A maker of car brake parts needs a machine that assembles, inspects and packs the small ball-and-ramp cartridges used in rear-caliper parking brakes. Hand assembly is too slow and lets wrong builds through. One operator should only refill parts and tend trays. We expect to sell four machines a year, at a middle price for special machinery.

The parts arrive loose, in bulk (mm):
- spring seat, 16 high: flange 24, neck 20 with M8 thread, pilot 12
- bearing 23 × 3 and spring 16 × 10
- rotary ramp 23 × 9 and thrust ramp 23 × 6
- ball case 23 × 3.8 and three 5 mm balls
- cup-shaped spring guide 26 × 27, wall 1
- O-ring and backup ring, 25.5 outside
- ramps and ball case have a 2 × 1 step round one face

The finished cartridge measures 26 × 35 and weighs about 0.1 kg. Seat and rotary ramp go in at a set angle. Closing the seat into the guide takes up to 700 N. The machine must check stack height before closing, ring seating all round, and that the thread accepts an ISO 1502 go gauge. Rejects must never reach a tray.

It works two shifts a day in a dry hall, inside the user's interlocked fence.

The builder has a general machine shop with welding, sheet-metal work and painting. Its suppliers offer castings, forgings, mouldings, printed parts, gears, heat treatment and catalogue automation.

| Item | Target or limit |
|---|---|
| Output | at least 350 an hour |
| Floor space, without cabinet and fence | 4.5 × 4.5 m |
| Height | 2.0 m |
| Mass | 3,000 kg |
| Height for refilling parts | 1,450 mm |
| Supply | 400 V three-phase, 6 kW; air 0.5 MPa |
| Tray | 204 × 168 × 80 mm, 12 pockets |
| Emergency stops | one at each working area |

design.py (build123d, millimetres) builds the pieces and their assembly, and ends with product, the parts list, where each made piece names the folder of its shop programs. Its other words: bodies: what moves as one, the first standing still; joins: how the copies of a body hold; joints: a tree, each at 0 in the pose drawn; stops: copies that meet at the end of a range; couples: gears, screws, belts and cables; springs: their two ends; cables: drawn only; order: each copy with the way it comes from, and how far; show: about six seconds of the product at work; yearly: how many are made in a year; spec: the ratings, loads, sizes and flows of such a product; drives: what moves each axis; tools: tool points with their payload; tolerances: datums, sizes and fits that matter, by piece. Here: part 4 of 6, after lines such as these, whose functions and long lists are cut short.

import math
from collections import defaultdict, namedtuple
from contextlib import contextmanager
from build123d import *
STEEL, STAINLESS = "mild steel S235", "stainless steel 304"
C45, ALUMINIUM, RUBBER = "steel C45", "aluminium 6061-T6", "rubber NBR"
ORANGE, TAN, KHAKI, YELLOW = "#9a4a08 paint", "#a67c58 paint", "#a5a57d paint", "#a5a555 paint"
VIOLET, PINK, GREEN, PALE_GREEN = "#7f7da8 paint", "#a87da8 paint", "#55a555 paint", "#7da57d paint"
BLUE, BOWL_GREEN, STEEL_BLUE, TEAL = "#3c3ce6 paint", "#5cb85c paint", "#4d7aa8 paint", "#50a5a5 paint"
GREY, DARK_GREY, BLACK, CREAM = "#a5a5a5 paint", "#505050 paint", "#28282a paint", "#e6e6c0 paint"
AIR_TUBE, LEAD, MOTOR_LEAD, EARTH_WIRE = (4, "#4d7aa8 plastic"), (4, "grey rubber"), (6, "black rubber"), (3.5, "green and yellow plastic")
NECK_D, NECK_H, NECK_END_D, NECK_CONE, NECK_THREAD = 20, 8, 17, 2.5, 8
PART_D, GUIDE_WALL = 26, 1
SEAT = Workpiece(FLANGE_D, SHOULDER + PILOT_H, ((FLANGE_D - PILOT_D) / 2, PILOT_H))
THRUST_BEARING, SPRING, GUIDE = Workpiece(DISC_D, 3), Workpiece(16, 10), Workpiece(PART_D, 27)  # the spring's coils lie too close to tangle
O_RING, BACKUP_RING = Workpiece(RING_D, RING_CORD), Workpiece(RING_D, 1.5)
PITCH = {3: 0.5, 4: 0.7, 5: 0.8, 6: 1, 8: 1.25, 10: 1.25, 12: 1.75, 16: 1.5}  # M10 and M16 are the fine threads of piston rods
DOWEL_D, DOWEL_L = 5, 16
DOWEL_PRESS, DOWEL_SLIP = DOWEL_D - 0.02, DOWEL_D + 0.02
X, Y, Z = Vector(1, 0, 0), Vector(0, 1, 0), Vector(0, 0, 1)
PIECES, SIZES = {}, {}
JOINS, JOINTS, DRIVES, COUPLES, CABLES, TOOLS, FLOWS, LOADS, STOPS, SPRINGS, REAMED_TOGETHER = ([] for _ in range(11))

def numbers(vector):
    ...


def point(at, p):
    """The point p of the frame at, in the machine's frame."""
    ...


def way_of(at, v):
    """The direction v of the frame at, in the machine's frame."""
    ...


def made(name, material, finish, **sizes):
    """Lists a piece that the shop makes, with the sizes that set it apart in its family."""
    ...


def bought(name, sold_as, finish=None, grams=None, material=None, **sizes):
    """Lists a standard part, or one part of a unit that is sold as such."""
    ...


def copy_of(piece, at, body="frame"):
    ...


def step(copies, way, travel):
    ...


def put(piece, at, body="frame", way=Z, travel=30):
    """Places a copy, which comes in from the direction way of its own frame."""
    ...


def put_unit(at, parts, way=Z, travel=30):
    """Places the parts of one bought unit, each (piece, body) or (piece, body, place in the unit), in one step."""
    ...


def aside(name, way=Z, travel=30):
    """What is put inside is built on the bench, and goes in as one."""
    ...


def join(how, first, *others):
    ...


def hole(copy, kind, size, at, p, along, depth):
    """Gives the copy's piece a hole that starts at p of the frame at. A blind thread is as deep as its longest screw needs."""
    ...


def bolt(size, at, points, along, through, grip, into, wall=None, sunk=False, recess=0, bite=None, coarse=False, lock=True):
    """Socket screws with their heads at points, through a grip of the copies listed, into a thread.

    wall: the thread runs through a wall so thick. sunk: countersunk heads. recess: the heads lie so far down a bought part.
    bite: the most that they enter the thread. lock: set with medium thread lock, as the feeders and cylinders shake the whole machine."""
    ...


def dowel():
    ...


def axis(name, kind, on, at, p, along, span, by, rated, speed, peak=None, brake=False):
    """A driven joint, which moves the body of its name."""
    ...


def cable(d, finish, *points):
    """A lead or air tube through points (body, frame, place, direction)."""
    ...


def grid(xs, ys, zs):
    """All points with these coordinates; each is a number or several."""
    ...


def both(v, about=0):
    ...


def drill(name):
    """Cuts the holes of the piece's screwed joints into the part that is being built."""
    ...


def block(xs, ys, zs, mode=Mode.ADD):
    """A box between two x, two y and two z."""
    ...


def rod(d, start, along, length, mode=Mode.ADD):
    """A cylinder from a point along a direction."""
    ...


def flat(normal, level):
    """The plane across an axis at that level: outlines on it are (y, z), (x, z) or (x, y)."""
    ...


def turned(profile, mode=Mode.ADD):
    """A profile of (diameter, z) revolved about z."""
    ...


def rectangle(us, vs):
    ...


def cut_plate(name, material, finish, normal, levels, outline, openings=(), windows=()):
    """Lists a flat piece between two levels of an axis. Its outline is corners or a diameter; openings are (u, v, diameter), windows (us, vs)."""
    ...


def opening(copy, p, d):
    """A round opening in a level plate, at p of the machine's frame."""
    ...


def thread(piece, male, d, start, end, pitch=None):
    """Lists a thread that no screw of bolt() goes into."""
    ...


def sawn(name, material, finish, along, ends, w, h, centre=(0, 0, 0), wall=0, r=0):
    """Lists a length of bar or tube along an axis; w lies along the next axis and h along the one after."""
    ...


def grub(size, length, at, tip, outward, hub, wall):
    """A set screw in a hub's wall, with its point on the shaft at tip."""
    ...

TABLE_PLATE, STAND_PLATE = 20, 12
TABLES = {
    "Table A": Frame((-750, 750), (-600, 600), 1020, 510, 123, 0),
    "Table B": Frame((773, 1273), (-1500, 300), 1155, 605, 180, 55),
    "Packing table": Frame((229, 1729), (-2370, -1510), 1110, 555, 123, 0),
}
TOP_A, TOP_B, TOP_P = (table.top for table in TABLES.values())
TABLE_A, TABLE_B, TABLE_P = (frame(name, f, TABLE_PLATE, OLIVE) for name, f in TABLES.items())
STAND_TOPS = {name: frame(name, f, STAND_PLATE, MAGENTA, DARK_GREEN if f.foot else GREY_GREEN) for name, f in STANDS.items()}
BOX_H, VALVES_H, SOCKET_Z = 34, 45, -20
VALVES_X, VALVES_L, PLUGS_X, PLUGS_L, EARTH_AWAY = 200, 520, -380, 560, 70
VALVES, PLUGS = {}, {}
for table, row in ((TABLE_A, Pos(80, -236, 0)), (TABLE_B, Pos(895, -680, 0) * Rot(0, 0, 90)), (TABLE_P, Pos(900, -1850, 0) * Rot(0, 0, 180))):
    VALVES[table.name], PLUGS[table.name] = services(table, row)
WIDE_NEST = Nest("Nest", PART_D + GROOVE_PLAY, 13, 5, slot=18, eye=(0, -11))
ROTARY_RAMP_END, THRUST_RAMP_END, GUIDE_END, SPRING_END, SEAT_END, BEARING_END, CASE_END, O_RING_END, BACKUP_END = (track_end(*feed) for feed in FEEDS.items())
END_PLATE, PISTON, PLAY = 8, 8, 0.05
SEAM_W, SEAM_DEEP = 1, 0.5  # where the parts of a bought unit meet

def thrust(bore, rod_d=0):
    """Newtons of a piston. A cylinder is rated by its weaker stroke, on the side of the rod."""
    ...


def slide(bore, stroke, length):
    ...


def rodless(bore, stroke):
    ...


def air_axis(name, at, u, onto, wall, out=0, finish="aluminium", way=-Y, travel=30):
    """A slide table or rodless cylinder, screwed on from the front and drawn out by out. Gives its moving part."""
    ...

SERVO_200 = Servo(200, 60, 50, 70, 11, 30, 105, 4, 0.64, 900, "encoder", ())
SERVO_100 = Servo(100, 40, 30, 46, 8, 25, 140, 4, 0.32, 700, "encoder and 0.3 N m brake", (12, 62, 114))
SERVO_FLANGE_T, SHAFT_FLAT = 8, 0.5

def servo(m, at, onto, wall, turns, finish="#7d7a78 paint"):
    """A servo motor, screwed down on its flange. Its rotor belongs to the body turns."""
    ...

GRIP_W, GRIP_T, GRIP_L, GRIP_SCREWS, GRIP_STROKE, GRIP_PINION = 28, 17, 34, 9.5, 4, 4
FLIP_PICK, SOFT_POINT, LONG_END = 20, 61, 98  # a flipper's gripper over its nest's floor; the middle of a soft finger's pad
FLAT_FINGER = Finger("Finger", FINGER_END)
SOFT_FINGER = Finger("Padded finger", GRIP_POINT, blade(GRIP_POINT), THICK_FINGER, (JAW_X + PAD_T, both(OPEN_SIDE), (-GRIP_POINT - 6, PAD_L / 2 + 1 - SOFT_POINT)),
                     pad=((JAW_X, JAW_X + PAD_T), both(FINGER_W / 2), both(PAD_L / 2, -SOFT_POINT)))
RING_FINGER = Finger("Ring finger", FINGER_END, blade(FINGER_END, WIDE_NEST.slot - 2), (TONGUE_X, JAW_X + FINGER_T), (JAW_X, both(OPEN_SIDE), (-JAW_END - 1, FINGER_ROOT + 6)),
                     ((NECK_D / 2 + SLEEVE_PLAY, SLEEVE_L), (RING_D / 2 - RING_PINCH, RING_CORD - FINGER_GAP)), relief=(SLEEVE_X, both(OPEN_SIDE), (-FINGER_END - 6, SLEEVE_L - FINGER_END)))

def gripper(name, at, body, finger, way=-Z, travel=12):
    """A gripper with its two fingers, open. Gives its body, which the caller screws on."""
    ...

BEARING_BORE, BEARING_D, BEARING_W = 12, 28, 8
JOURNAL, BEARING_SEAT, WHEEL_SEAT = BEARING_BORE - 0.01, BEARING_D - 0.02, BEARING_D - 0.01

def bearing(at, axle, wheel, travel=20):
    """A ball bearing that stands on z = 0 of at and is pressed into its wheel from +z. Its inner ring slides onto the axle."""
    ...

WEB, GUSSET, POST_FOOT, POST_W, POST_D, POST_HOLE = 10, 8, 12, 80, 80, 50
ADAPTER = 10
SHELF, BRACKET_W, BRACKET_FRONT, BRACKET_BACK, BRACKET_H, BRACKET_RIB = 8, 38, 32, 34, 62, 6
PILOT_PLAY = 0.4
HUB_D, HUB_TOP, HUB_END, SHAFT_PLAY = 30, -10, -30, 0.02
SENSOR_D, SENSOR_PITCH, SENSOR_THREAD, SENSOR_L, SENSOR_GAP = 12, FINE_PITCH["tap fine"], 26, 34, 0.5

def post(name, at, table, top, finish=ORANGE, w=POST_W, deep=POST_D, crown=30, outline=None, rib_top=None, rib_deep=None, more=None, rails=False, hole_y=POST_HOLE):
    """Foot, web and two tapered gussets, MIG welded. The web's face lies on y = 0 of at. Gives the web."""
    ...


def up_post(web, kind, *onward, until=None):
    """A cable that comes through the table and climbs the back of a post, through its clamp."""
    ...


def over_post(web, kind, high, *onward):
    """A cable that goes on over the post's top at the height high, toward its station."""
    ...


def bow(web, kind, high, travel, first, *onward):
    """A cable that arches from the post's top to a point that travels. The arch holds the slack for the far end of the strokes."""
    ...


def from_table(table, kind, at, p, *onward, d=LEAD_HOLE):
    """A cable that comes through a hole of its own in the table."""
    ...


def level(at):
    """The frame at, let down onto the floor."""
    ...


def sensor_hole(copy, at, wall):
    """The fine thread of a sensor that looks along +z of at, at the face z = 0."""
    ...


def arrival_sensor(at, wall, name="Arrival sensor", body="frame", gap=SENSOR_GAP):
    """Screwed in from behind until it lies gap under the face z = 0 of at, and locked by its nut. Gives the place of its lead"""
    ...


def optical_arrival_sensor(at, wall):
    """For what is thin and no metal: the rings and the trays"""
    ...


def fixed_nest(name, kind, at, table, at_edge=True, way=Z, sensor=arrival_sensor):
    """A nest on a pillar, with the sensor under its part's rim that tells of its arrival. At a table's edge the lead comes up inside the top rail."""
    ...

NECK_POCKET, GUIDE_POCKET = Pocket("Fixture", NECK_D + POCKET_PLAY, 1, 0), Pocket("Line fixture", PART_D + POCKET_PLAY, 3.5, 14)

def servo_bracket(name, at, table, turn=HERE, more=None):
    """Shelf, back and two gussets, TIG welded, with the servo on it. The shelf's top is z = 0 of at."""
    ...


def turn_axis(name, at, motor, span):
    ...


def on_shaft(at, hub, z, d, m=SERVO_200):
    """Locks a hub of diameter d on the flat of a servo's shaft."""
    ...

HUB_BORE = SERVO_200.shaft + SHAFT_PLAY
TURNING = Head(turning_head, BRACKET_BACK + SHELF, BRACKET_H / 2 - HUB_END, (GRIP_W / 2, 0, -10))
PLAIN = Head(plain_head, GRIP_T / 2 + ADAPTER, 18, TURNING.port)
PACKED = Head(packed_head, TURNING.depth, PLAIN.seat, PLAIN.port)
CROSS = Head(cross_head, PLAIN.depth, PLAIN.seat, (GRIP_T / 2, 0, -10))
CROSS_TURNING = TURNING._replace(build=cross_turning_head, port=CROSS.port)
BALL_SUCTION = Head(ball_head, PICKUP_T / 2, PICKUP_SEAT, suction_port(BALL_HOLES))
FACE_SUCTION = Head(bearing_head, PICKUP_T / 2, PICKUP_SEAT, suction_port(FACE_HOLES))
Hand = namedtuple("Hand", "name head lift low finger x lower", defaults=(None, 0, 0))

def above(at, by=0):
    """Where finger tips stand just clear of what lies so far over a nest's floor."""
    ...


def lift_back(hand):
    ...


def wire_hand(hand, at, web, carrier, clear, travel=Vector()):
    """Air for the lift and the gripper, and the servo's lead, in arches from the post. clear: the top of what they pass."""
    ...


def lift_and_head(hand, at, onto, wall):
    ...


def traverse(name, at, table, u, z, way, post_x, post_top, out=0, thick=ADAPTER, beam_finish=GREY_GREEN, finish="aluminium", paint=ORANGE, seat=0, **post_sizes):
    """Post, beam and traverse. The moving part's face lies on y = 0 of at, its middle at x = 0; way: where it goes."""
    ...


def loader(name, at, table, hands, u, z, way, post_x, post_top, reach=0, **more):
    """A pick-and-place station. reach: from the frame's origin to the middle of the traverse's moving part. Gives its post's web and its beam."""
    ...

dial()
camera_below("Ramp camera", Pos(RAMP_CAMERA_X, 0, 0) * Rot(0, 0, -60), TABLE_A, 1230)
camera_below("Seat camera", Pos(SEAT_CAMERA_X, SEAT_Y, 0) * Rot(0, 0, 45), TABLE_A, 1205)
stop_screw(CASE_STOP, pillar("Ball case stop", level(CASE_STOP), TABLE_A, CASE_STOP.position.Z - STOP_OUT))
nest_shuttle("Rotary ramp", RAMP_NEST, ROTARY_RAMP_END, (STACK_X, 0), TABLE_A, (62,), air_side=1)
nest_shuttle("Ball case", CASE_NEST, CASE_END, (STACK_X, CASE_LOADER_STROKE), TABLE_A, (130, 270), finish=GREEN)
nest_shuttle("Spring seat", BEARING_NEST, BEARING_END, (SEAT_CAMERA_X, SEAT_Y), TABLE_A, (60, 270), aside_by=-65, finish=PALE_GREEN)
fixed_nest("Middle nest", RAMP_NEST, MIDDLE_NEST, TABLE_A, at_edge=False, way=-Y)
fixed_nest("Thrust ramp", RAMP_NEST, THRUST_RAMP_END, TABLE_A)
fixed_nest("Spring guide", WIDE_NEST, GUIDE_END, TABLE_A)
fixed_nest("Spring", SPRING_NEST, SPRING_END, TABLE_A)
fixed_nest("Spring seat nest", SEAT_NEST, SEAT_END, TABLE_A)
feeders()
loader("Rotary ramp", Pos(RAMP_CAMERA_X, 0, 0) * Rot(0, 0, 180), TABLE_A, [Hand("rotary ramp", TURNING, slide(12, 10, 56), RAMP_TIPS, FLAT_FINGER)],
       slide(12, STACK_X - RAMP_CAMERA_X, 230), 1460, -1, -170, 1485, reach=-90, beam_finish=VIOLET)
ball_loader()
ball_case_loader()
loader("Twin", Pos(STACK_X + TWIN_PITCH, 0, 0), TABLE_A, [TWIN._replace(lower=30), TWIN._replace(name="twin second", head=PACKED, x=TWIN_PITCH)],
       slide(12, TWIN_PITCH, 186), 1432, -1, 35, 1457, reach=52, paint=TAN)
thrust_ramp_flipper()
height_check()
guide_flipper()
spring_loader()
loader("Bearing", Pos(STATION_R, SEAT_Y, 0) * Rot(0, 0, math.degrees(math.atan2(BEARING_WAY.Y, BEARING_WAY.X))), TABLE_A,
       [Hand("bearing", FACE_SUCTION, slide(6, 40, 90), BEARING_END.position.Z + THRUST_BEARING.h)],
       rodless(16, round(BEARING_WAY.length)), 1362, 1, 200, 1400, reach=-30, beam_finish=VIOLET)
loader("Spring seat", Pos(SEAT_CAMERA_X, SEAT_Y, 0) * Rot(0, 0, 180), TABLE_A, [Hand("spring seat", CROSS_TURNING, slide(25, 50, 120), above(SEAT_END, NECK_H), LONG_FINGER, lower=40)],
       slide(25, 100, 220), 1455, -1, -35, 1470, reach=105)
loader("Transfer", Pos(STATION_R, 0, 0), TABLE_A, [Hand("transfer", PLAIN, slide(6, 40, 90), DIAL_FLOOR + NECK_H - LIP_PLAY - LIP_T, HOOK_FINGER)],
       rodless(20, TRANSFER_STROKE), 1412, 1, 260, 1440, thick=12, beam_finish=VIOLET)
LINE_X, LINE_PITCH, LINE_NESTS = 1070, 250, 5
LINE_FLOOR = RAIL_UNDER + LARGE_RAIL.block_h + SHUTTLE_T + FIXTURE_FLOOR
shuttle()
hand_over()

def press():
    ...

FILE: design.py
press()

# ---------------------------------------------------------------- O-ring, backup ring and reject lift
# The shut fingers push a ring over the neck's cone, which stretches it, down to the flange.
# They rise, open, sink again until their tongues stand on the neck, and take the cartridge by its guide.
for ring, end in (("O ring", O_RING_END), ("Backup ring", BACKUP_END)):
    fixed_nest("Ring nest", WIDE_NEST, end, TABLE_B, at_edge=False, sensor=optical_arrival_sensor)
    loader(ring, level(end) * Rot(0, 0, 180), TABLE_B, [Hand(ring.lower(), CROSS, slide(12, 40, 94), above(end), RING_FINGER)],
           slide(12, round(end.position.X - LINE_X), 186), 1385, -1, 26, 1410, reach=-30, beam_finish=KHAKI)

# The reject lift passes every cartridge on: the PLC keeps track of one that has failed, and the robot scraps it
REJECT = Hand("reject", PLAIN, slide(16, 30, 76), LINE_FLOOR + 16, FLAT_FINGER)
reject_at = Pos(LINE_X, -3 * LINE_PITCH, 0) * Rot(0, 0, -90)
reject_web = post("Reject", reject_at * Pos(0, lift_back(REJECT), 0), TABLE_B, 1410)
lift_and_head(REJECT, reject_at, reject_web, WEB)
wire_hand(REJECT, reject_at, reject_web, "frame", 1410)

# ---------------------------------------------------------------- thread check
MODULE_W, MODULE_H, MODULE_L, MODULE_STROKE, MODULE_LEAD, MODULE_UNDER, MODULE_CAR = 46, 59, 250, 100, 5, 1290, 60
MODULE_SOLD = f"enclosed ball screw linear module, {MODULE_STROKE} stroke, lead {MODULE_LEAD}, with coupling and slotted home sensor"
CAR_Z, SCREW_Y, THREAD_SHELF = 153, -27, 1412
# The gauge floats in its holder, on a spring under the servo's shaft, and is driven by a dowel in its slot
GAUGE_FLOAT, GAUGE_SLOT, GAUGE_SHANK, GAUGE_COLLAR, GAUGE_THREAD = 5, DOWEL_D + 0.1, SERVO_200.shaft - 0.05, 16, SEAT.h + 3  # the last: long enough to pass the whole thread
MEMBER_L = 25  # the bought go member, screwed into the collar until it stands out by GAUGE_THREAD, and bonded there with thread lock
MEMBER_SOLD = f"reversible go member for a thread plug gauge M{NECK_THREAD}-6H to ISO 1502, {MEMBER_L} long, hardened and ground"
COIL_D, COIL_WIRE, COIL_TURNS, COIL_FREE, COIL_FITTED = 10, 0.8, 6, 19, 14  # 4 N, and 9 N when pushed in
HOLDER_D, HOLDER_END, GAUGE_END = 24, -62, -95
GAUGE_TOP, COLLAR_TOP = HUB_END - COIL_FITTED, HOLDER_END - GAUGE_FLOAT
SLOT_TOP, COLLAR_END = GAUGE_TOP - 3, GAUGE_END + GAUGE_THREAD
HOLDER_PROFILE = [(HUB_BORE + 1, HOLDER_END), (DOWEL_L, HOLDER_END), (DOWEL_L, -40), (HOLDER_D, -36), (HOLDER_D, HUB_TOP - 0.5), (HOLDER_D - 1, HUB_TOP),
                  (HUB_BORE + 1, HUB_TOP), (HUB_BORE, HUB_TOP - 0.5), (HUB_BORE, HOLDER_END + 0.5)]
GAUGE_PROFILE = [(0, COLLAR_END), (GAUGE_COLLAR, COLLAR_END), (GAUGE_COLLAR, COLLAR_TOP),
                 (GAUGE_SHANK, COLLAR_TOP), (GAUGE_SHANK, GAUGE_TOP - 0.4), (GAUGE_SHANK - 0.8, GAUGE_TOP), (0, GAUGE_TOP)]
CLAMP_AT, SENSOR_TAB = 13, 10  # the clamp's height over the fixture's floor


def make_module_body():
    """A rail body with its cover, the screw's two bearing seats and the motor's bell; +y is its back."""
    with BuildPart() as part:
        block(both(MODULE_W / 2), (-50, 0), (0, MODULE_L))
        block(both(17 + PLAY), (-46 - PLAY, -12 + PLAY), (CAR_Z - MODULE_STROKE - MODULE_CAR / 2, CAR_Z + MODULE_CAR / 2), Mode.SUBTRACT)
        block(both(8), (-50, -40), (CAR_Z - MODULE_STROKE - MODULE_CAR / 2, CAR_Z + MODULE_CAR / 2), Mode.SUBTRACT)
        rod(8 + 2 * PLAY, (0, SCREW_Y, 8), Z, MODULE_L, Mode.SUBTRACT)
        rod(SERVO_100.pilot + 0.1, (0, SCREW_Y, MODULE_L - 42), Z, 42, Mode.SUBTRACT)
        drill("Module body")
    return part.part


def make_module_carriage():
    with BuildPart() as part:
        block(both(17), (-46, -12), both(MODULE_CAR / 2, CAR_Z))
        block(both(7.5), (-52, -40), both(MODULE_CAR / 2, CAR_Z))
        block(both(MODULE_W / 2), (-MODULE_H, -50.3), both(MODULE_CAR / 2, CAR_Z))
        rod(12 + 2 * PLAY, (0, SCREW_Y, 0), Z, MODULE_L, Mode.SUBTRACT)
        drill("Module carriage")
    return part.part


def make_module_screw():
    """Ball screw with its journals and the coupling for the motor's shaft."""
    low, high, end = CAR_Z - MODULE_STROKE - MODULE_CAR / 2 + 0.1, CAR_Z + MODULE_CAR / 2 - 0.1, MODULE_L - SERVO_100.out
    with BuildPart() as part:
        turned([(0, 9), (8, 9), (8, low), (12, low), (12, high), (8, high), (8, MODULE_L - 40), (20, MODULE_L - 40), (20, end + 14), (SERVO_100.shaft + SHAFT_PLAY, end + 14), (SERVO_100.shaft + SHAFT_PLAY, end - 1), (0, end - 1)])
        drill("Module screw")
    return part.part


def make_thread_gauge():
    """Carries the go member for the thread in the cartridge's neck. The feed follows its pitch, and the drive limits its torque to 0.08 N m."""
    with BuildPart() as part:
        turned(GAUGE_PROFILE)
        with BuildSketch(Plane.XZ):
            with Locations((0, SLOT_TOP - (GAUGE_SLOT + GAUGE_FLOAT) / 2)):
                SlotCenterToCenter(GAUGE_FLOAT, GAUGE_SLOT, rotation=90)
        extrude(amount=GAUGE_SHANK, both=True, mode=Mode.SUBTRACT)
        drill("Thread gauge")
    return part.part


def make_go_member_thread_lock():
    with BuildPart() as part:
        rod(NECK_THREAD, (0, 0, 0), Z, MEMBER_L)
        chamfer(part.edges().filter_by(GeomType.CIRCLE), 1)
    return part.part


def make_gauge_holder():
    with BuildPart() as part:
        turned(HOLDER_PROFILE)
        drill("Gauge holder")
    return part.part


def make_gauge_spring():
    with BuildPart() as part:
        turned(rectangle((COIL_D - 2 * COIL_WIRE, COIL_D), (0, COIL_FITTED)))
    return part.part


def floating_gauge(at, body):
    floats, pin_z = "thread gauge float", SLOT_TOP - DOWEL_D / 2
    with aside("gauge holder", -Z, 22):
        holder = put(made("Gauge holder", C45, "blackened steel"), at, body)
        gauge = put(made("Thread gauge", C45, "steel"), at, floats, -Z)
        member = put(bought("Go member thread lock", MEMBER_SOLD, "ground steel", 8, "tool steel"), at * Pos(0, 0, GAUGE_END), floats, -Z)
        pin = put(dowel(), at * Plane((0, -DOWEL_L / 2, pin_z), z_dir=Y).location, body)
        coil = put(made("Gauge spring", "spring steel", "steel"), at * Pos(0, 0, GAUGE_TOP), body, travel=40)
    join("press", holder, pin)
    hole(holder, "ream", DOWEL_PRESS, at, (0, -DOWEL_L / 2, pin_z), Y, DOWEL_L)
    hole(gauge, "tap", NECK_THREAD, at, (0, 0, COLLAR_END), Z, MEMBER_L - GAUGE_THREAD + 2 * PITCH[NECK_THREAD])
    join("glue", gauge, member)
    thread(member.piece, True, NECK_THREAD, (0, 0, 0), (0, 0, MEMBER_L))
    on_shaft(at, holder, (HUB_TOP + HUB_END) / 2, HOLDER_D)
    JOINTS.append({"name": floats, "type": "slide", "on": body, "moves": floats, "at": numbers(point(at, (0, 0, pin_z))), "axis": [0, 0, 1], "range": [0, GAUGE_FLOAT]})
    STOPS.extend({"joint": floats, "at": end, "between": [gauge.name, met.name]} for end, met in ((0, pin), (GAUGE_FLOAT, holder)))
    SPRINGS.append({"copy": coil.name, "from": [body, numbers(point(at, (0, 0, HUB_END)))], "to": [floats, numbers(coil.place.position)]})


def thread_clamp(at, web, back):
    """Padded fingers hold the cartridge against the gauge with 0.13 N m or more, and lift it, good or bad, while the bar goes back"""
    u, name = slide(6, 30, 68), "thread clamp"
    on, middle = at * Pos(0, SOFT_POINT, LINE_FLOOR + CLAMP_AT + u.stroke), MODULE_UNDER - 1 - u.length / 2
    table, thick = air_axis(name + " lift", at * Pos(0, back, middle) * Rot(0, 90, 0), u, web, WEB), back - u.h - SOFT_POINT
    with aside(name, way_of(at, -Y), 15):
        holder = put(sawn("Thread clamp block", ALUMINIUM, GREEN, "z", (-34, 10), 30, thick, (0, thick / 2, 0)), on, table.body)
        case = gripper(name, on * Rot(-90, 0, 0), table.body, SOFT_FINGER)
        bolt(3, on, grid(both(GRIP_SCREWS), thick, 0), -Y, holder, thick, case, sunk=True, bite=5)
    bolt(3, on, grid(both(10), 0, (-16, -28)), Y, holder, thick, table, sunk=True, bite=5)
    from_table(TABLE_B, AIR_TUBE, at, (-40, back - 12, 0), ("frame", at, (-40, back - 11, middle - 24), Z), ("frame", at, (-u.w / 2, back - 10, middle), X))
    from_table(TABLE_B, AIR_TUBE, on, (60, 10, 0), (table.body, on, (44, -6, -20), Z), (table.body, on, (GRIP_W / 2, -10, 0), -X))


def thread_check():
    at = Pos(LINE_X, -4 * LINE_PITCH, 0) * Rot(0, 0, -90)
    on = at * Pos(0, TURNING.depth + MODULE_H, MODULE_UNDER)
    web = post("Thread check", level(on), TABLE_B, 1554, w=100, hole_y=36)
    thread_clamp(at, web, TURNING.depth + MODULE_H)
    case, carriage, spindle = put_unit(on, [
        (bought("Module body", MODULE_SOLD, BLACK, 900, "aluminium"), "frame"),
        (bought("Module carriage", MODULE_SOLD, DARK_GREY, 300, "steel"), "thread feed"),
        (bought("Module screw", MODULE_SOLD, "steel", 190, "steel"), "thread feed screw", Pos(0, SCREW_Y, 0))], -Y)
    bolt(5, on, grid(both(12), WEB, (30, 190)), -Y, web, WEB, case, sunk=True, bite=6)
    motor = servo(SERVO_100, on * Pos(0, SCREW_Y, MODULE_L), case, None, "thread feed screw", DARK_GREY)
    hole(case, "plain", 7, on, (0, -50, MODULE_L - 18), Y, 12)
    grub(4, 5, on * Pos(0, SCREW_Y, 0), (0, SHAFT_FLAT - SERVO_100.shaft / 2, MODULE_L - 18), -Y, spindle, 6.5)
    axis("thread feed", "slide", "frame", on, (0, SCREW_Y, CAR_Z), -Z, (0, MODULE_STROKE), motor, 350, 250, peak=1000, brake=True)
    JOINTS.append({"name": "thread feed screw", "type": "hinge", "on": "frame", "moves": "thread feed screw", "at": numbers(point(on, (0, SCREW_Y, CAR_Z))), "axis": [0, 0, 1]})
    COUPLES.append({"follows": "thread feed screw", "drive": "thread feed", "ratio": 360 / MODULE_LEAD, "between": [spindle.name, carriage.name], "unit": True})
    at = at * Pos(0, 0, THREAD_SHELF)
    tab_x, spot_z = BRACKET_W - SENSOR_TAB, COLLAR_TOP + 2

    def watch(shelf):
        """A gauge that cannot enter stays behind, and its collar rises into this sensor's spot, which stops the feed"""
        tab = put(cut_plate("Gauge sensor tab", ALUMINIUM, KHAKI, "x", (tab_x, BRACKET_W), rectangle(both(12), (spot_z - 12, -SHELF))), at, shelf.body, -Z)
        join("weld", shelf, tab)
        sensor_hole(tab, at * Pos(tab_x, 0, spot_z) * Rot(0, -90, 0), SENSOR_TAB)

    motor = servo_bracket("thread gauge", at, carriage, more=watch)
    tail = arrival_sensor(at * Pos(tab_x, 0, spot_z) * Rot(0, -90, 0), SENSOR_TAB, "Spot sensor", carriage.body)
    feed_z, spin_z = MODULE_L + SERVO_100.seams[1] + 13, SERVO_200.length - 5
    up_post(web, MOTOR_LEAD, ("frame", on, (0, 22, feed_z - 24), Z), ("frame", on, (0, SCREW_Y + SERVO_100.flange / 2 + 4, feed_z), -Y))
    bow(web, MOTOR_LEAD, 1560, Z * -MODULE_STROKE, (carriage.body, at, (-84, 10, spin_z + 30), -Z), (carriage.body, at, (-SERVO_200.flange / 2, 0, spin_z), X))
    bow(web, LEAD, 1560, Z * -MODULE_STROKE, (carriage.body, at, (84, 10, spin_z + 30), -Z), (carriage.body, at, (84, 0, spot_z + 24), -Z), (carriage.body, tail, (0, 0, 0), Z))
    floating_gauge(at, motor[1].body)
    turn_axis("thread gauge", at, motor, None)


thread_check()

# ---------------------------------------------------------------- turning nest: turns each cartridge once before a sensor, which sees whether its rings lie right all round
GEAR_MODULE, PINION_TEETH, WHEEL_TEETH, GEAR_FACE, BACKLASH, PRESSURE_ANGLE = 1.5, 20, 48, 8, 0.1, 20
TURN_NEST_Y, MOTOR_PLATE, GEAR_UNDER, WHEEL_H, WHEEL_HUB, PINION_H, PINION_HUB = -1350, 10, 12, 34, 46, 18, 24
STUB_SHOULDER, BEARING_GAP, STUB_PILOT, STUB_PILOT_L, SPACER_D = 4, 10, 10, 2.5, 16
GUARD, GUARD_Y, GUARD_H, GUARD_T, GUARD_BOSS = 120, -18, 23, 3, 12  # square tube and lid over the gears, with a boss under each screw
STUB_L = STUB_SHOULDER + 2 * BEARING_W + BEARING_GAP
STUB_PROFILE = [(0, -STUB_PILOT_L), (STUB_PILOT - 0.8, -STUB_PILOT_L), (STUB_PILOT - SHAFT_PLAY, 0.4 - STUB_PILOT_L), (STUB_PILOT - SHAFT_PLAY, 0), (17, 0),
                (17, STUB_SHOULDER), (JOURNAL, STUB_SHOULDER), (JOURNAL, STUB_L - 0.7), (BEARING_BORE - 1, STUB_L - 0.2), (0, STUB_L - 0.2)]
CUP_PROFILE = [(0, 0), (WHEEL_HUB, 0), (WHEEL_HUB, 14), (WHEEL_HUB - 2, 15), (GUIDE_POCKET.d + 2, 15), (GUIDE_POCKET.d, 14), (GUIDE_POCKET.d, 10), (0, 10)]


def tip_d(teeth):
    return GEAR_MODULE * (teeth + 2)


PINION_PROFILE = [(HUB_BORE, 0.5), (HUB_BORE + 1, 0), (tip_d(PINION_TEETH), 0), (tip_d(PINION_TEETH), GEAR_FACE), (PINION_HUB + 1.6, GEAR_FACE), (PINION_HUB, GEAR_FACE + 0.8), (PINION_HUB, PINION_H), (HUB_BORE, PINION_H)]
WHEEL_PROFILE = [(WHEEL_SEAT, 0.5), (WHEEL_SEAT + 1, 0), (tip_d(WHEEL_TEETH), 0), (tip_d(WHEEL_TEETH), GEAR_FACE), (WHEEL_HUB, GEAR_FACE), (WHEEL_HUB, WHEEL_H), (WHEEL_SEAT + 1, WHEEL_H), (WHEEL_SEAT, WHEEL_H - 0.5),
                 (WHEEL_SEAT, 2 + BEARING_W + BEARING_GAP), (25, 2 + BEARING_W + BEARING_GAP), (25, 2 + BEARING_W), (WHEEL_SEAT, 2 + BEARING_W)]


def tooth_gaps(teeth):
    """Cuts the involute gaps of a spur gear; one tooth lies on +x."""
    pitch_r, angle = GEAR_MODULE * teeth / 2, math.radians(PRESSURE_ANGLE)
    base, root, tip = pitch_r * math.cos(angle), pitch_r - 1.25 * GEAR_MODULE, pitch_r + 1.2 * GEAR_MODULE

    def flank(r, side):
        a = math.acos(min(base / r, 1))
        half = (math.pi * GEAR_MODULE / 2 + BACKLASH) / (2 * pitch_r) + math.tan(a) - a - math.tan(angle) + angle
        return r * math.cos(half), side * r * math.sin(half)

    radii = [max(base, root + 0.2) + (tip - max(base, root + 0.2)) * k / 4 for k in range(5)]
    with BuildSketch() as gap:
        with BuildLine():
            for side in (-1, 1):
                Spline(*(flank(r, side) for r in radii))
            Polyline(flank(radii[0], -1), flank(root, -1), flank(root, 1), flank(radii[0], 1))
            Line(flank(tip, -1), flank(tip, 1))
        make_face()
    with BuildSketch() as gaps:
        with PolarLocations(0, teeth, 180 / teeth):
            add(gap.sketch)
    extrude(gaps.sketch, amount=GEAR_FACE, dir=Z, mode=Mode.SUBTRACT)


def make_pinion():
    with BuildPart() as part:
        turned(PINION_PROFILE)
        tooth_gaps(PINION_TEETH)
        drill("Pinion")
    return part.part


def make_gear_wheel():
    with BuildPart() as part:
        turned(WHEEL_PROFILE)
        tooth_gaps(WHEEL_TEETH)
        drill("Gear wheel")
    return part.part


def make_stub_axle():
    with BuildPart() as part:
        turned(STUB_PROFILE)
        drill("Stub axle")
    return part.part


def make_turning_cup():
    with BuildPart() as part:
        turned(CUP_PROFILE)
        drill("Turning cup")
    return part.part


def make_large_washer():
    with BuildPart() as part:
        turned(rectangle((5.3, 15), (0, 1.2)))
    return part.part


def make_bearing_spacer():
    """Between the inner rings, so that the screw's pull passes by the balls."""
    with BuildPart() as part:
        turned(rectangle((BEARING_BORE + 0.1, SPACER_D), (0, BEARING_GAP)))
    return part.part


def turning_nest():
    apart = GEAR_MODULE * (PINION_TEETH + WHEEL_TEETH) / 2
    at = Pos(LINE_X, TURN_NEST_Y, TOP_B)
    shaft = at * Pos(0, -apart, 0) * Rot(0, 180, 0)
    opening(TABLE_B, shaft.position, 88)
    on = at * Pos(0, 0, MOTOR_PLATE)
    with aside("turning nest", travel=130):
        deck = put(cut_plate("Motor plate", STEEL, YELLOW, "z", (0, MOTOR_PLATE), rectangle(both(GUARD / 2), (-apart - 48, GUARD_Y + GUARD / 2)), [(0, -apart, SERVO_200.pilot + PILOT_PLAY)]), at)
        with aside("gear wheel"):
            stub = put(made("Stub axle", C45, "steel"), on)
            with aside("gear wheel hub"):
                wheel = put(made("Gear wheel", C45, "blackened steel"), at * Pos(0, 0, GEAR_UNDER) * Rot(0, 0, -90), "turning nest")
                bearing(on * Pos(0, 0, STUB_SHOULDER + BEARING_W) * Rot(180, 0, 0), stub, wheel)
            put(bought("Bearing spacer", f"ground spacer sleeve {BEARING_BORE} x {SPACER_D} x {BEARING_GAP}", "steel", 7, "steel"), on * Pos(0, 0, STUB_SHOULDER + BEARING_W))
            bearing(on * Pos(0, 0, STUB_L - BEARING_W), stub, wheel)
            washer = put(bought("Large washer", "large washer ISO 7093 M5", "zinc steel", 1.4, "steel"), on * Pos(0, 0, STUB_L))
            bolt(5, on, [(0, 0, STUB_L + 1.2)], -Z, washer, 1.4, stub, bite=11)
            cup = put(made("Turning cup", ALUMINIUM, "aluminium"), at * Pos(0, 0, GEAR_UNDER + WHEEL_H), wheel.body)
            hole(cup, "plain", 12, cup.place, (0, 0, 0), Z, 10)
            bolt(3, cup.place, grid(both(18.5), 0, 15), -Z, cup, 15, wheel, bite=10)
        bolt(6, at, [(0, 0, 0)], Z, deck, MOTOR_PLATE - STUB_PILOT_L, stub, sunk=True, bite=9)
        hole(deck, "blind ream", STUB_PILOT, on, (0, 0, 0), -Z, STUB_PILOT_L + 1)
        motor = servo(SERVO_200, shaft, deck, MOTOR_PLATE, "turning nest motor")
        pinion = put(made("Pinion", C45, "blackened steel"), at * Pos(0, -apart, GEAR_UNDER) * Rot(0, 0, 90 + 180 / PINION_TEETH), "turning nest motor")
        on_shaft(shaft, pinion, -GEAR_UNDER - 13, PINION_HUB)
    bolt(6, on, grid(both(48), (-apart - 36, 26), 0), -Z, deck, MOTOR_PLATE, TABLE_B, wall=TABLE_PLATE, bite=10)
    with aside("gear guard", travel=60):
        skirt = put(sawn("Gear guard wall", STEEL, YELLOW, "z", (0, GUARD_H), GUARD, GUARD, (0, GUARD_Y, 0), GUARD_T, 2 * GUARD_T), on)
        spots = grid(both((GUARD - GUARD_BOSS) / 2 - GUARD_T), GUARD_Y - 10, 0)
        bosses = [put(sawn("Gear guard boss", STEEL, YELLOW, "z", (0, GUARD_H), GUARD_BOSS, GUARD_BOSS), on * Pos(p)) for p in spots]
        join("weld", skirt, *bosses)
        lid = put(cut_plate("Gear guard lid", STEEL, YELLOW, "z", (GUARD_H, GUARD_H + GUARD_T), rectangle(both(GUARD / 2), both(GUARD / 2, GUARD_Y)), [(0, 0, WHEEL_HUB + 4)]), on)
        eye = cup.place * Pos(-40, 0, CUP_PROFILE[-1][1] + GUIDE.h + O_RING.h + BACKUP_RING.h / 2)
        high = math.ceil(eye.position.Z - on.position.Z) + 12
        tab = put(cut_plate("Ring sensor tab", STEEL, YELLOW, "x", (-40 - SENSOR_TAB, -40), rectangle(both(12), (GUARD_H + GUARD_T, high))), on)
        join("weld", lid, skirt, tab)
    for boss in bosses:
        bolt(6, boss.place, [(0, 0, GUARD_H + GUARD_T)], -Z, [lid, boss], GUARD_H + GUARD_T, deck, wall=MOTOR_PLATE, bite=9)
    sensor_hole(tab, eye * Rot(0, 90, 0), SENSOR_TAB)
    tail = arrival_sensor(eye * Rot(0, 90, 0), SENSOR_TAB, "Spot sensor")
    from_table(TABLE_B, LEAD, at, (-100, 0, 0), ("frame", eye, (-58, 0, -24), Z), ("frame", tail, (0, 0, 0), Z))
    plugs = PLUGS[TABLE_B.name]
    cable(*MOTOR_LEAD, ("frame", plugs.place, (-PLUGS_L / 2, -15, SOCKET_Z), -X), ("frame", shaft, (SERVO_200.flange / 2, 0, 50), X * -1))
    ratio = WHEEL_TEETH / PINION_TEETH
    axis("turning nest", "hinge", "frame", at, (0, 0, GEAR_UNDER), Z, None, motor, round(0.95 * ratio * SERVO_200.torque, 2), 720, peak=4)
    JOINTS.append({"name": "turning nest motor", "type": "hinge", "on": "frame", "moves": "turning nest motor", "at": numbers(shaft.position), "axis": [0, 0, 1]})
    COUPLES.append({"follows": "turning nest motor", "drive": "turning nest", "ratio": -ratio, "between": [pinion.name, wheel.name]})


turning_nest()


# ================================================================ packing table
TRAY_X, FILL_Y, HANDLER_STROKE, HANDLER_LIFT = 953, -1700, 300, 100
OUT_Y = FILL_Y - HANDLER_STROKE
CONVEYOR_L, CONVEYOR_IN, SIDE_T, SIDE_H, GUIDE_W, GUIDE_H = 1200, 180, 10, 62, 20, 60
ROLLER_D, ROLLER_L, BELT_W, BELT_T, BED_T = 54, 179, 170, 2, 10
CROWN_D, CROWN_L = ROLLER_D - 1, 35
ROLLER_X = (CONVEYOR_L - SIDE_H) / 2
BELT_TOP = TOP_P + (SIDE_H + ROLLER_D) / 2 + BELT_T
STOP_T = 15  # the tray stop
TRAY_L, TRAY_W, TRAY_H, TRAY_DEEP, TRAY_POCKETS = 204, CONVEYOR_IN + SIDE_T - GUIDE_W - 2, 80, 12, grid((-60, -20, 20, 60), (-40, 0, 40), 0)
DRUM_SOLD = "drum motor 54 x 179, crowned, 24 V 30 W brushless gear motor with encoder, 2 N m, 10 m/min"
ROLLER_END = [(24, BEARING_W), (BEARING_SEAT, BEARING_W), (BEARING_SEAT, 0.5), (BEARING_SEAT + 1, 0), (CROWN_D - 1, 0), (CROWN_D, 0.5), (ROLLER_D, CROWN_L)]
ROLLER_PROFILE = ROLLER_END + [(d, ROLLER_L - z) for d, z in reversed(ROLLER_END)]
AXLE_END = (CONVEYOR_IN - ROLLER_L) / 2 + BEARING_W
AXLE_PROFILE = [(0, 0), (BEARING_BORE - 1, 0), (JOURNAL, 0.5), (JOURNAL, AXLE_END), (16, AXLE_END), (16, CONVEYOR_IN - AXLE_END),
                (JOURNAL, CONVEYOR_IN - AXLE_END), (JOURNAL, CONVEYOR_IN - 0.5), (BEARING_BORE - 1, CONVEYOR_IN), (0, CONVEYOR_IN)]


def conveyor_side(name):
    """It has the tapped holes of both conveyors in its edges."""
    with BuildPart() as part:
        with BuildSketch(flat("y", 0)):
            SlotOverall(CONVEYOR_L, SIDE_H)
        extrude(amount=SIDE_T / 2, both=True)
        drill(name)
    return part.part


def make_idler_roller():
    with BuildPart() as part:
        turned(ROLLER_PROFILE)
    return part.part


def make_idler_axle():
    with BuildPart() as part:
        turned(AXLE_PROFILE)
        drill("Idler axle")
    return part.part


def make_drum_motor_axle():
    """The fixed axle, with stator and gearing on it."""
    with BuildPart() as part:
        turned([(0, 0), (22, 0), (22, 20), (44, 20), (44, CONVEYOR_IN - 20), (22, CONVEYOR_IN - 20), (22, CONVEYOR_IN), (0, CONVEYOR_IN)])
        drill("Drum motor axle")
    return part.part


def make_drum_motor_shell():
    a, b = both(ROLLER_L / 2, CONVEYOR_IN / 2)
    with BuildPart() as part:
        turned([(22.1, a), (CROWN_D, a), (ROLLER_D, a + CROWN_L), (ROLLER_D, b - CROWN_L), (CROWN_D, b), (22.1, b),
                (22.1, CONVEYOR_IN - 19.9), (46, CONVEYOR_IN - 19.9), (46, 19.9), (22.1, 19.9)])
    return part.part


def make_belt():
    with BuildPart() as part:
        with BuildSketch(flat("y", 0)):
            SlotCenterToCenter(2 * ROLLER_X, ROLLER_D + 2 * BELT_T)
            SlotCenterToCenter(2 * ROLLER_X, ROLLER_D, mode=Mode.SUBTRACT)
        extrude(amount=BELT_W / 2, both=True)
    return part.part


def make_tray():
    """A blister tray for twelve cartridges; its pockets end below the robot's fingers."""
    with BuildPart() as part:
        for wall, mode in ((0, Mode.ADD), (1, Mode.SUBTRACT)):
            with BuildSketch():
                RectangleRounded(TRAY_L - 2 * wall, TRAY_W - 2 * wall, 8 - wall)
            extrude(amount=TRAY_H - wall, taper=1, mode=mode)
        for d, deep, mode in ((PART_D + 4, TRAY_DEEP + 1, Mode.ADD), (PART_D + 2, TRAY_DEEP, Mode.SUBTRACT)):
            with BuildSketch(Plane.XY.offset(TRAY_H)):
                with Locations(*TRAY_POCKETS):
                    Circle(d / 2)
            extrude(amount=-deep, mode=mode)
    return part.part


def tray(x, y, onto):
    name = bought("Tray", f"thermoformed blister tray {TRAY_L} x {TRAY_W} x {TRAY_H}", "#c8c8c8 plastic", 90, "PET")
    PIECES[name]["prop"] = True
    join("rests", put(name, Pos(x, y, BELT_TOP), travel=100), onto)

def conveyor(name, x, y, guide, feet, trays):
    """guide, feet: along x from the conveyor's middle. The elastic belt is stretched on before the back side is fitted. Gives the guides."""
    at, half = Pos(x, y, TOP_P + SIDE_H / 2), CONVEYOR_IN / 2
    idle, drum = (at * Pos(v, -half, 0) * Rot(-90, 0, 0) for v in both(ROLLER_X))
    bed_z, side_ys = ROLLER_D / 2 - 0.5, both(half + SIDE_T / 2)
    with aside(name, travel=200):
        front = put(made("Conveyor front side", ALUMINIUM, VIOLET, family="conveyor_side"), at * Pos(0, side_ys[0], 0))
        bed = put(cut_plate("Conveyor bed", ALUMINIUM, "aluminium", "z", (bed_z - BED_T, bed_z), rectangle(both(ROLLER_X - 32), both(half))), at, way=Y)
        with aside(name + " idler", Y):
            roller = put(made("Idler roller", ALUMINIUM, "aluminium"), idle * Pos(0, 0, half - ROLLER_L / 2), name + " idler")
            axle = put(made("Idler axle", C45, "steel"), idle, travel=CONVEYOR_IN)
            bearing(idle * Pos(0, 0, AXLE_END) * Rot(180, 0, 0), axle, roller)
            bearing(idle * Pos(0, 0, CONVEYOR_IN - AXLE_END), axle, roller)
        core, shell = put_unit(drum, [(bought("Drum motor axle", DRUM_SOLD, "steel", 1000, "steel"), "frame"), (bought("Drum motor shell", DRUM_SOLD, "steel", 700, "steel"), name)])

        def screw_on(side, s):
            face = s * (half + SIDE_T)
            bolt(4, at, grid((-400, 0, 400), face, bed_z - BED_T / 2), Y * -s, side, SIDE_T, bed, sunk=True, bite=15)
            bolt(6, at, [(-ROLLER_X, face, 0)], Y * -s, side, SIDE_T, axle, sunk=True, bite=10)
            bolt(4, at, grid(ROLLER_X, face, both(6.5)), Y * -s, side, SIDE_T, core, sunk=True)

        screw_on(front, -1)
        belt = put(bought("Belt", f"endless elastic PU conveyor belt {BELT_W} x {BELT_T}", VIOLET.replace("paint", "plastic"), 900, "rubber"), at, way=Y, travel=CONVEYOR_IN)
        back = put(made("Conveyor back side", ALUMINIUM, VIOLET, family="conveyor_side"), at * Pos(0, side_ys[1], 0), way=Y)
        screw_on(back, 1)
    rails = []
    for side, v in zip((front, back), side_ys):
        bolt(5, at, grid(feet, v, -SIDE_H / 2 - TABLE_PLATE), Z, TABLE_P, TABLE_PLATE, side)
        on = at * Pos(0, v, SIDE_H / 2)
        rails.append(put(sawn(f"{name.capitalize()} guide", ALUMINIUM, VIOLET, "x", guide, GUIDE_W, GUIDE_H, (0, 0, GUIDE_H / 2)), on))
        bolt(4, on, grid((guide[0] + 70, sum(guide) / 2 + 30, guide[1] - 70), 0, GUIDE_H), -Z, rails[-1], GUIDE_H, side, bite=10)
    for v in trays:
        tray(v, y, belt)
    axis(name, "hinge", "frame", drum, (0, 0, half), Z, None, (core, shell), 2, 370, peak=4)
    JOINTS.append({"name": name + " idler", "type": "hinge", "on": "frame", "moves": name + " idler", "at": numbers(point(idle, (0, 0, half))), "axis": [0, 1, 0]})
    COUPLES.append({"follows": name + " idler", "drive": name, "between": [roller.name, shell.name], "belt": belt.name})
    face, inward = half + SIDE_T, min(ROLLER_X, TABLES["Packing table"].x[1] - 100 - x) - 40
    hole(back, "plain", 6, at, (ROLLER_X - 7, face, 0), -Y, SIDE_T)
    from_table(TABLE_P, LEAD, at, (inward, face + 20, 0), ("frame", at, (inward + 16, face + 20, 0), X), ("frame", at, (ROLLER_X - 23, face + 20, 0), X), ("frame", at, (ROLLER_X - 7, face + 2, 0), -Y), ("frame", at, (ROLLER_X - 7, half, 0), -Y))
    return rails


def tray_stop(name, x, y, rails):
    """A bar between the guides, with a sensor that tells when a tray has reached it. Gives its frame and the place of the lead"""
    at, half = Pos(x, y, TOP_P + SIDE_H + GUIDE_H / 2), (CONVEYOR_IN + SIDE_T - GUIDE_W) / 2
    with aside(name + " stop", travel=GUIDE_H):
        stop = put(cut_plate("Tray stop", ALUMINIUM, VIOLET, "x", (0, STOP_T), rectangle(both(half), both(GUIDE_H / 2 - 5))), at)
        sensor_hole(stop, at * Rot(0, -90, 0), STOP_T)
        tail = optical_arrival_sensor(at * Rot(0, -90, 0), STOP_T)
    for rail, s in zip(rails, (-1, 1)):
        bolt(5, at, grid(STOP_T / 2, s * (half + GUIDE_W), both(15)), Y * -s, rail, GUIDE_W, stop)
    return at, tail


def infeed():
    """Its stop holds a tray where it is filled."""
    end = TRAY_X + TRAY_L / 2
    at, tail = tray_stop("infeed", end, FILL_Y, conveyor("infeed", INFEED_X, FILL_Y, (-565, end + STOP_T - INFEED_X), (-140, 500), [TRAY_X - 220 * k for k in range(5)]))
    from_table(TABLE_P, LEAD, at, (SENSOR_L + 22, 0, 0), ("frame", at, (SENSOR_L + 22, 0, -22), Z), ("frame", tail, (0, 0, 0), Z))


def outfeed():
    """Its stop keeps the full trays on the belt, and its sensor halts the packing."""
    at, tail = tray_stop("outfeed", OUTFEED_END, OUT_Y, conveyor("outfeed", OUTFEED_X, OUT_Y, (-570, 570), (-520, -40), [TRAY_X + HANDLER_STROKE + 208 * k - 44 for k in range(5)]))
    home, guide, over = TABLES["Packing table"].x[1] - 64 - OUTFEED_END, (CONVEYOR_IN + SIDE_T) / 2, SENSOR_L + 22
    from_table(TABLE_P, LEAD, at, (home, guide + 30, 0), *(("frame", at, p, X) for p in grid((home + 60, 0), guide + 30, 0)),
               ("frame", at, (over, guide, GUIDE_H / 2 + 5), -Y), ("frame", at, (over, 22, 4), -Y), ("frame", tail, (0, 0, 0), Z))


INFEED_X, OUTFEED_X, OUTFEED_END = 474, 1674, 2155
infeed()
outfeed()


def set_down_block():
    at, high, wide, wall = Pos(TRAY_X, OUT_Y, TOP_P), BELT_TOP - TOP_P, TRAY_W + 7, 10
    stool = put(sawn("Set down block", ALUMINIUM, TAN, "x", both(TRAY_L / 2 + 2), wide, high, (0, 0, high / 2), wall, wall + 1), at)
    bolt(5, at, grid(both(70), both(40), -TABLE_PLATE), Z, TABLE_P, TABLE_PLATE, stool, wall=wall)
    fence = cut_plate("Set down fence", ALUMINIUM, TAN, "y", (wide / 2, wide / 2 + 6), rectangle(both(TRAY_L / 2 + 5), (high - 26, high + 50)))
    for on in (at, at * Rot(0, 0, 180)):
        bolt(5, on, grid(both(70), wide / 2 + 6, high - 18), -Y, put(fence, on, way=Y), 6, stool, wall=wall, sunk=True)
    tray(TRAY_X, OUT_Y, stool)


set_down_block()

# ---------------------------------------------------------------- tray handlers
LIFT_W, LIFT_T, LIFT_BODY, LIFT_YOKE, VACUUM_Z, CUP_L, CUP_SPOTS = 84, 46, (1268, 1395), (1497, 1518), 1310, 60, (88, 60)
LIFT_SOLD = f"guided air cylinder 20 x {HANDLER_LIFT}, with two reed switches"


def make_tray_lift_yoke():
    """End plate with guide rods and piston; it stands still, and the body travels."""
    y = -LIFT_T / 2
    with BuildPart() as part:
        block(both(LIFT_W / 2), (-LIFT_T, 0), LIFT_YOKE)
        for x, d, end in ((-28, 16, 1330), (28, 16, 1330), (0, 10, 1378)):
            rod(d, (x, y, end), Z, LIFT_YOKE[0] - end)
        rod(20 - 2 * PLAY, (0, y, LIFT_BODY[1] - 20), Z, 10)
        drill("Tray lift yoke")
    return part.part


def make_tray_lift_body():
    y = -LIFT_T / 2
    with BuildPart() as part:
        block(both(LIFT_W / 2), (-LIFT_T, -1), LIFT_BODY)
        for x in both(28):
            rod(16 + 2 * PLAY, (x, y, LIFT_BODY[0]), Z, 200, Mode.SUBTRACT)
        rod(20, (0, y, LIFT_BODY[1] - 10), -Z, HANDLER_LIFT + 10, Mode.SUBTRACT)
        rod(10 + 2 * PLAY, (0, y, LIFT_BODY[1]), -Z, 20, Mode.SUBTRACT)
        drill("Tray lift body")
    return part.part


def make_suction_cup():
    with BuildPart() as part:
        turned([(3, 18), (8, 18), (8, 0), (13, 0), (13, -5), (10, -5), (10, 8 - CUP_L), (7, 6 - CUP_L), (20, -CUP_L), (18, -CUP_L), (3, 3 - CUP_L)])
    return part.part


def tray_handler(name, at, front, plate_xs, plate_ys, cups, post_x, finish, windows=(), **post_sizes):
    """front: from the origin of at back to the lift's face."""
    u, z, lifted = rodless(20, HANDLER_STROKE), 1338, name.lower() + " lift"
    on = at * Pos(0, front + LIFT_T, 0)
    face = on * Pos(0, ADAPTER, 0)
    moving, web, _ = traverse(name, face, TABLE_P, u, z, -1, post_x, 1383, finish=finish, **post_sizes)
    carrier = put(cut_plate("Handler adapter", ALUMINIUM, VIOLET, "y", (0, ADAPTER), rectangle(both(LIFT_W / 2), (z - u.w / 2, LIFT_YOKE[1]))), on, moving.body, -Y)
    bolt(4, on, grid(both(18), 0, both(18, z)), Y, carrier, ADAPTER, moving, sunk=True, bite=6)
    yoke, case = put_unit(on, [(bought("Tray lift yoke", LIFT_SOLD, DARK_GREY, 650, "steel"), carrier.body), (bought("Tray lift body", LIFT_SOLD, DARK_GREY, 800, "aluminium"), lifted)], -Y)
    bolt(6, on, grid((*both(14), *both(34)), ADAPTER, sum(LIFT_YOKE) / 2), -Y, carrier, ADAPTER, yoke)
    seat = at * Pos(0, front, VACUUM_Z + ADAPTER)
    with aside(name + " bracket", way_of(at, -Y)):
        back = put(cut_plate("Handler bracket back", ALUMINIUM, TAN, "y", (-SHELF, 0), rectangle(both(LIFT_W / 2), (0, 72))), seat, lifted)
        rib = cut_plate("Handler bracket gusset", ALUMINIUM, TAN, "x", both(5), [(-SHELF, 0), (-SHELF, 72), (-22, 72), (-112, 14), (-112, 0)])
        ribs = [copy_of(rib, seat * Pos(x, 0, 0), lifted) for x in both(LIFT_W / 2 - 5)]
        step(ribs, way_of(at, -Y), 30)
        join("weld", back, *ribs)
        sheet = put(cut_plate(f"{name} vacuum plate", ALUMINIUM, TEAL, "z", (-ADAPTER, 0), rectangle(plate_xs, plate_ys), windows=windows), at * Pos(0, 0, VACUUM_Z + ADAPTER), lifted, -Z)
        for held, x in zip(ribs, both(LIFT_W / 2 - 5)):
            bolt(4, seat, grid(x, (-30, -80), -ADAPTER), Z, sheet, ADAPTER, held, sunk=True, bite=15)
        cup = bought("Suction cup", "suction cup 20, nitrile, on a sprung stem M8, 18 N", "aluminium", 22, "aluminium")
        step([copy_of(cup, at * Pos(x, y, VACUUM_Z), lifted) for x, y, _ in cups], -Z, 20)
    thread(cup, True, 8, (0, 0, 0), (0, 0, 18))
    bolt(5, seat, grid(both(15), -SHELF, (18, 54)), Y, back, SHELF, case, sunk=True, bite=8)
    axis(lifted, "slide", carrier.body, on, (0, -LIFT_T / 2, LIFT_BODY[1]), Z, (0, HANDLER_LIFT), (yoke, case), thrust(20, 10), 300, peak=thrust(20))
    side = math.copysign(LIFT_W / 2 + 22, post_x)
    over_post(web, AIR_TUBE, 1410, (carrier.body, on, (side, 0, 1410), -Y), (lifted, on, (side - math.copysign(22, side), -LIFT_T / 2, 1380), X * -math.copysign(1, side)))
    for k, (x, y, _) in enumerate(cups):
        hole(sheet, "tap through", 8, at, (x, y, VACUUM_Z), Z, ADAPTER)
        over_post(web, AIR_TUBE, 1416 + 5 * k, (carrier.body, on, (side, 0, 1416 + 5 * k), -Y), (lifted, at, (side, front - 26, 1416 + 5 * k), -Y), (lifted, at, (x, y, VACUUM_Z + 70), -Z), (lifted, at, (x, y, VACUUM_Z + 18), -Z))


tray_handler("Lower handler", Pos(TRAY_X, FILL_Y, 0) * Rot(0, 0, 90), 104, both(72), (-102, 104), grid(both(CUP_SPOTS[1]), both(CUP_SPOTS[0]), 0), -240, DARK_GREY, w=140, deep=150, crown=34, rails=True)
UPPER_REACH = 256  # from the upper handler's carriage to the middle of its cups
tray_handler("Upper handler", Pos(TRAY_X + UPPER_REACH, OUT_Y, 0) * Rot(0, 0, 180), 85, (-44, UPPER_REACH + 100), (-72, 85), grid(both(CUP_SPOTS[0], UPPER_REACH), both(CUP_SPOTS[1]), 0), -139, YELLOW,
             [(xs, (-45, 55)) for xs in ((70, 150), (180, 330))], w=230)

# The two handlers share the set-down block: the lower one comes over it when the upper one has left.
next(j for j in JOINTS if j["name"] == "lower handler traverse")["after"] = {"upper handler traverse": HANDLER_STROKE, "upper handler lift": HANDLER_LIFT, "lower handler lift": HANDLER_LIFT}

# ---------------------------------------------------------------- packing robot, bought whole
# The ranges are the robot's own. Its controller keeps it out of a tray handler's way, and holds the lift to 120 over table B
ROBOT_AT, ARM_1, ARM_2, ELBOW, QUILL_STROKE = (1237, -1590), 225, 175, -42, 150
ROBOT_FOOT, BASE_TOP, ARM_1_Z, ARM_2_Z, COVER_TOP, NOSE_TOP, CONE_TOP = 1345, 1470, (1478, 1518), (1521, 1545), 1720, 1632, 1750
QUILL_D, QUILL_END, CARRIER_Z, GUIDE_X, TOOL_Z = 16, 1440, (1702, 1720), ARM_2 - 15, 1405
ROBOT_SOLD = "four-axis servo SCARA robot, 400 reach, 150 lift, 2 kg, with strain wave gears, absolute encoders and a brake on the quill"
QUILL_BORE, QUILL_NECK, QUILL_FLAT, QUILL_TOP, ROBOT_GLAND_Z, TOOL_H = 11, 14, 1, 1772, 1385, 60
TOOL_SEAT, TOOL_PORT, TOOL_WAY = QUILL_END - TOOL_Z, 20, 12  # the quill stands on a shoulder; the gripper's tube leaves below it
TOOL_PROFILE = [(0, -46), (SERVO_200.shaft - 1, -46), (SERVO_200.shaft, -45.5), (SERVO_200.shaft, -27), (22, -27), (22, 0), (58, 0), (60, 1), (60, TOOL_H - 1), (58, TOOL_H),
                (QUILL_D + 1, TOOL_H), (QUILL_D + SHAFT_PLAY, TOOL_H - 0.5), (QUILL_D + SHAFT_PLAY, TOOL_SEAT), (0, TOOL_SEAT)]
SPIGOT_FLAT = (-46, -31)


def make_robot_base():
    """Hollow casting with the first axis's motor and reducer, and the cable's gland behind."""
    with BuildPart() as part:
        block((-72, 120), both(68), (ROBOT_FOOT, ROBOT_FOOT + 12))
        with BuildSketch(Plane.XY.offset(ROBOT_FOOT + 12)):
            with Locations((24, 0)):
                RectangleRounded(192, 100, 14)
        extrude(amount=BASE_TOP - ROBOT_FOOT - 12)
        chamfer(part.edges().group_by(Axis.Z)[-1], 5)
        for z in (ROBOT_FOOT + 18, BASE_TOP - 12):  # seams of the foot and the lid
            with BuildSketch(Plane.XY.offset(z)):
                with Locations((24, 0)):
                    RectangleRounded(194, 102, 15)
                    RectangleRounded(190, 98, 13, mode=Mode.SUBTRACT)
            extrude(amount=SEAM_W, mode=Mode.SUBTRACT)
        block((-64, 112), both(42), (ROBOT_FOOT + 12, BASE_TOP - 10), Mode.SUBTRACT)
        block(both(30), both(30), (ROBOT_FOOT + 20, BASE_TOP - 30))  # motor
        turned([(0, BASE_TOP - 30), (76, BASE_TOP - 30), (76, BASE_TOP), (96, BASE_TOP), (96, ARM_1_Z[0] - 0.1), (0, ARM_1_Z[0] - 0.1)])  # reducer
        rod(50 + 2 * PLAY, (0, 0, ARM_1_Z[0]), -Z, 30, Mode.SUBTRACT)
        for d, x, length in ((36, -70, 40), (44, -74, 8), (44, -90, 16)):  # the gland and its two nuts
            rod(d, (x, 0, ROBOT_GLAND_Z), -X, length)
        rod(22, (-70, 24, 1425), -X, 8)
        rod(14, (-70, 24, 1425), -X, 16)
        drill("Robot base")
    return part.part


def two_circles(r0, x1, r1):
    """The outline round a circle at the origin and one further along x."""
    sine = (r0 - r1) / x1
    cosine = math.sqrt(1 - sine ** 2)
    with BuildSketch() as outline:
        Circle(r0)
        with Locations((x1, 0)):
            Circle(r1)
        Polygon((r0 * sine, -r0 * cosine), (x1 + r1 * sine, -r1 * cosine), (x1 + r1 * sine, r1 * cosine), (r0 * sine, r0 * cosine), align=None)
    return outline.sketch


def make_robot_first_arm():
    with BuildPart() as part:
        extrude(Pos(0, 0, ARM_1_Z[0]) * two_circles(60, ARM_1, 48), amount=ARM_1_Z[1] - ARM_1_Z[0])
        fillet(part.edges().group_by(Axis.Z)[-1], 5)
        block((55, ARM_1 - 45), both(36), (ARM_1_Z[0], ARM_1_Z[1] - 8), Mode.SUBTRACT)
        rod(50, (0, 0, ARM_1_Z[0]), -Z, 29)
        rod(40, (ARM_1, 0, ARM_1_Z[1]), Z, 24)
        rod(22, (0, 0, ARM_1_Z[1]), Z, 10)
        rod(14, (0, 0, ARM_1_Z[1]), Z, 14)
        for angle in (*both(65), *both(82)):  # holes for the elbow's stop screws
            outward = X.rotate(Axis.Z, angle)
            rod(5, Vector(ARM_1, 0, sum(ARM_1_Z) / 2) + outward * 40, outward, 10, Mode.SUBTRACT)
    return part.part


def second_arm_plan(wall):
    """Square behind, tapering to the round nose."""
    back, half, nose = -38 + wall, 56 - wall, 43 - wall
    with BuildSketch() as plan:
        with BuildLine():
            Polyline((ARM_2, nose), (45, half), (back, half), (back, -half), (45, -half), (ARM_2, -nose))
            ThreePointArc((ARM_2, -nose), (ARM_2 + nose, 0), (ARM_2, nose))
        make_face()
        fillet(plan.vertices().group_by(Axis.X)[0], 22 - wall)
        fillet(plan.vertices().filter_by_position(Axis.X, 44, 46), 300)
    return plan.sketch


def make_robot_second_arm():
    """The arm's floor with the motors of axes 2 to 4, the ball spline's nut and the carrier's guide."""
    floor = ARM_2_Z[1]
    with BuildPart() as part:
        extrude(Pos(0, 0, ARM_2_Z[0]) * second_arm_plan(0), amount=floor - ARM_2_Z[0])
        chamfer(part.edges().group_by(Axis.Z)[0], 3)
        rod(64, (0, 0, floor), Z, 26)
        block(both(20), both(20), (floor, floor + 130))
        for y in both(23):
            block(both(20, 80), both(20, y), (floor, floor + 112))
        rod(36, (ARM_2, 0, ARM_2_Z[0] - 8), Z, 10)
        rod(5, (GUIDE_X, 0, floor), Z, CARRIER_Z[1] - floor)
        rod(8, (GUIDE_X, 0, CARRIER_Z[1]), Z, 3)
        rod(8, (GUIDE_X, 0, floor), Z, CARRIER_Z[0] - QUILL_STROKE - floor)
        rod(40 + 2 * PLAY, (0, 0, ARM_2_Z[0]), Z, 22, Mode.SUBTRACT)
        rod(QUILL_D + 2 * PLAY, (ARM_2, 0, 1500), Z, 100, Mode.SUBTRACT)
    return part.part


def cover_body(wall):
    """The cover's outside, or with wall the room in it: its back is level, and it falls in an arc to the nose."""
    top, nose = COVER_TOP - wall, NOSE_TOP - wall
    with BuildPart() as body:
        extrude(Pos(0, 0, ARM_2_Z[1]) * second_arm_plan(wall), amount=top - ARM_2_Z[1] + 10)
        with BuildSketch(Plane.XZ):
            with BuildLine():
                Polyline((230, nose - 14), (230, ARM_2_Z[1]), (-50, ARM_2_Z[1]), (-50, top), (70, top))
                TangentArc((70, top), (230, nose - 14), tangent=(1, 0))
            make_face()
        extrude(amount=80, both=True, mode=Mode.INTERSECT)
        fillet([e for e in body.edges() if e.bounding_box().min.Z > ARM_2_Z[1] + 20 and abs(e.center().Y) + abs(e.center().X - 70) > 1], 9 - wall)
        with Locations((ARM_2, 0, NOSE_TOP - 20)):
            Cone(37 - wall, 23 - wall, CONE_TOP - NOSE_TOP + 20 - wall, align=(Align.CENTER, Align.CENTER, Align.MIN))
    return body.part
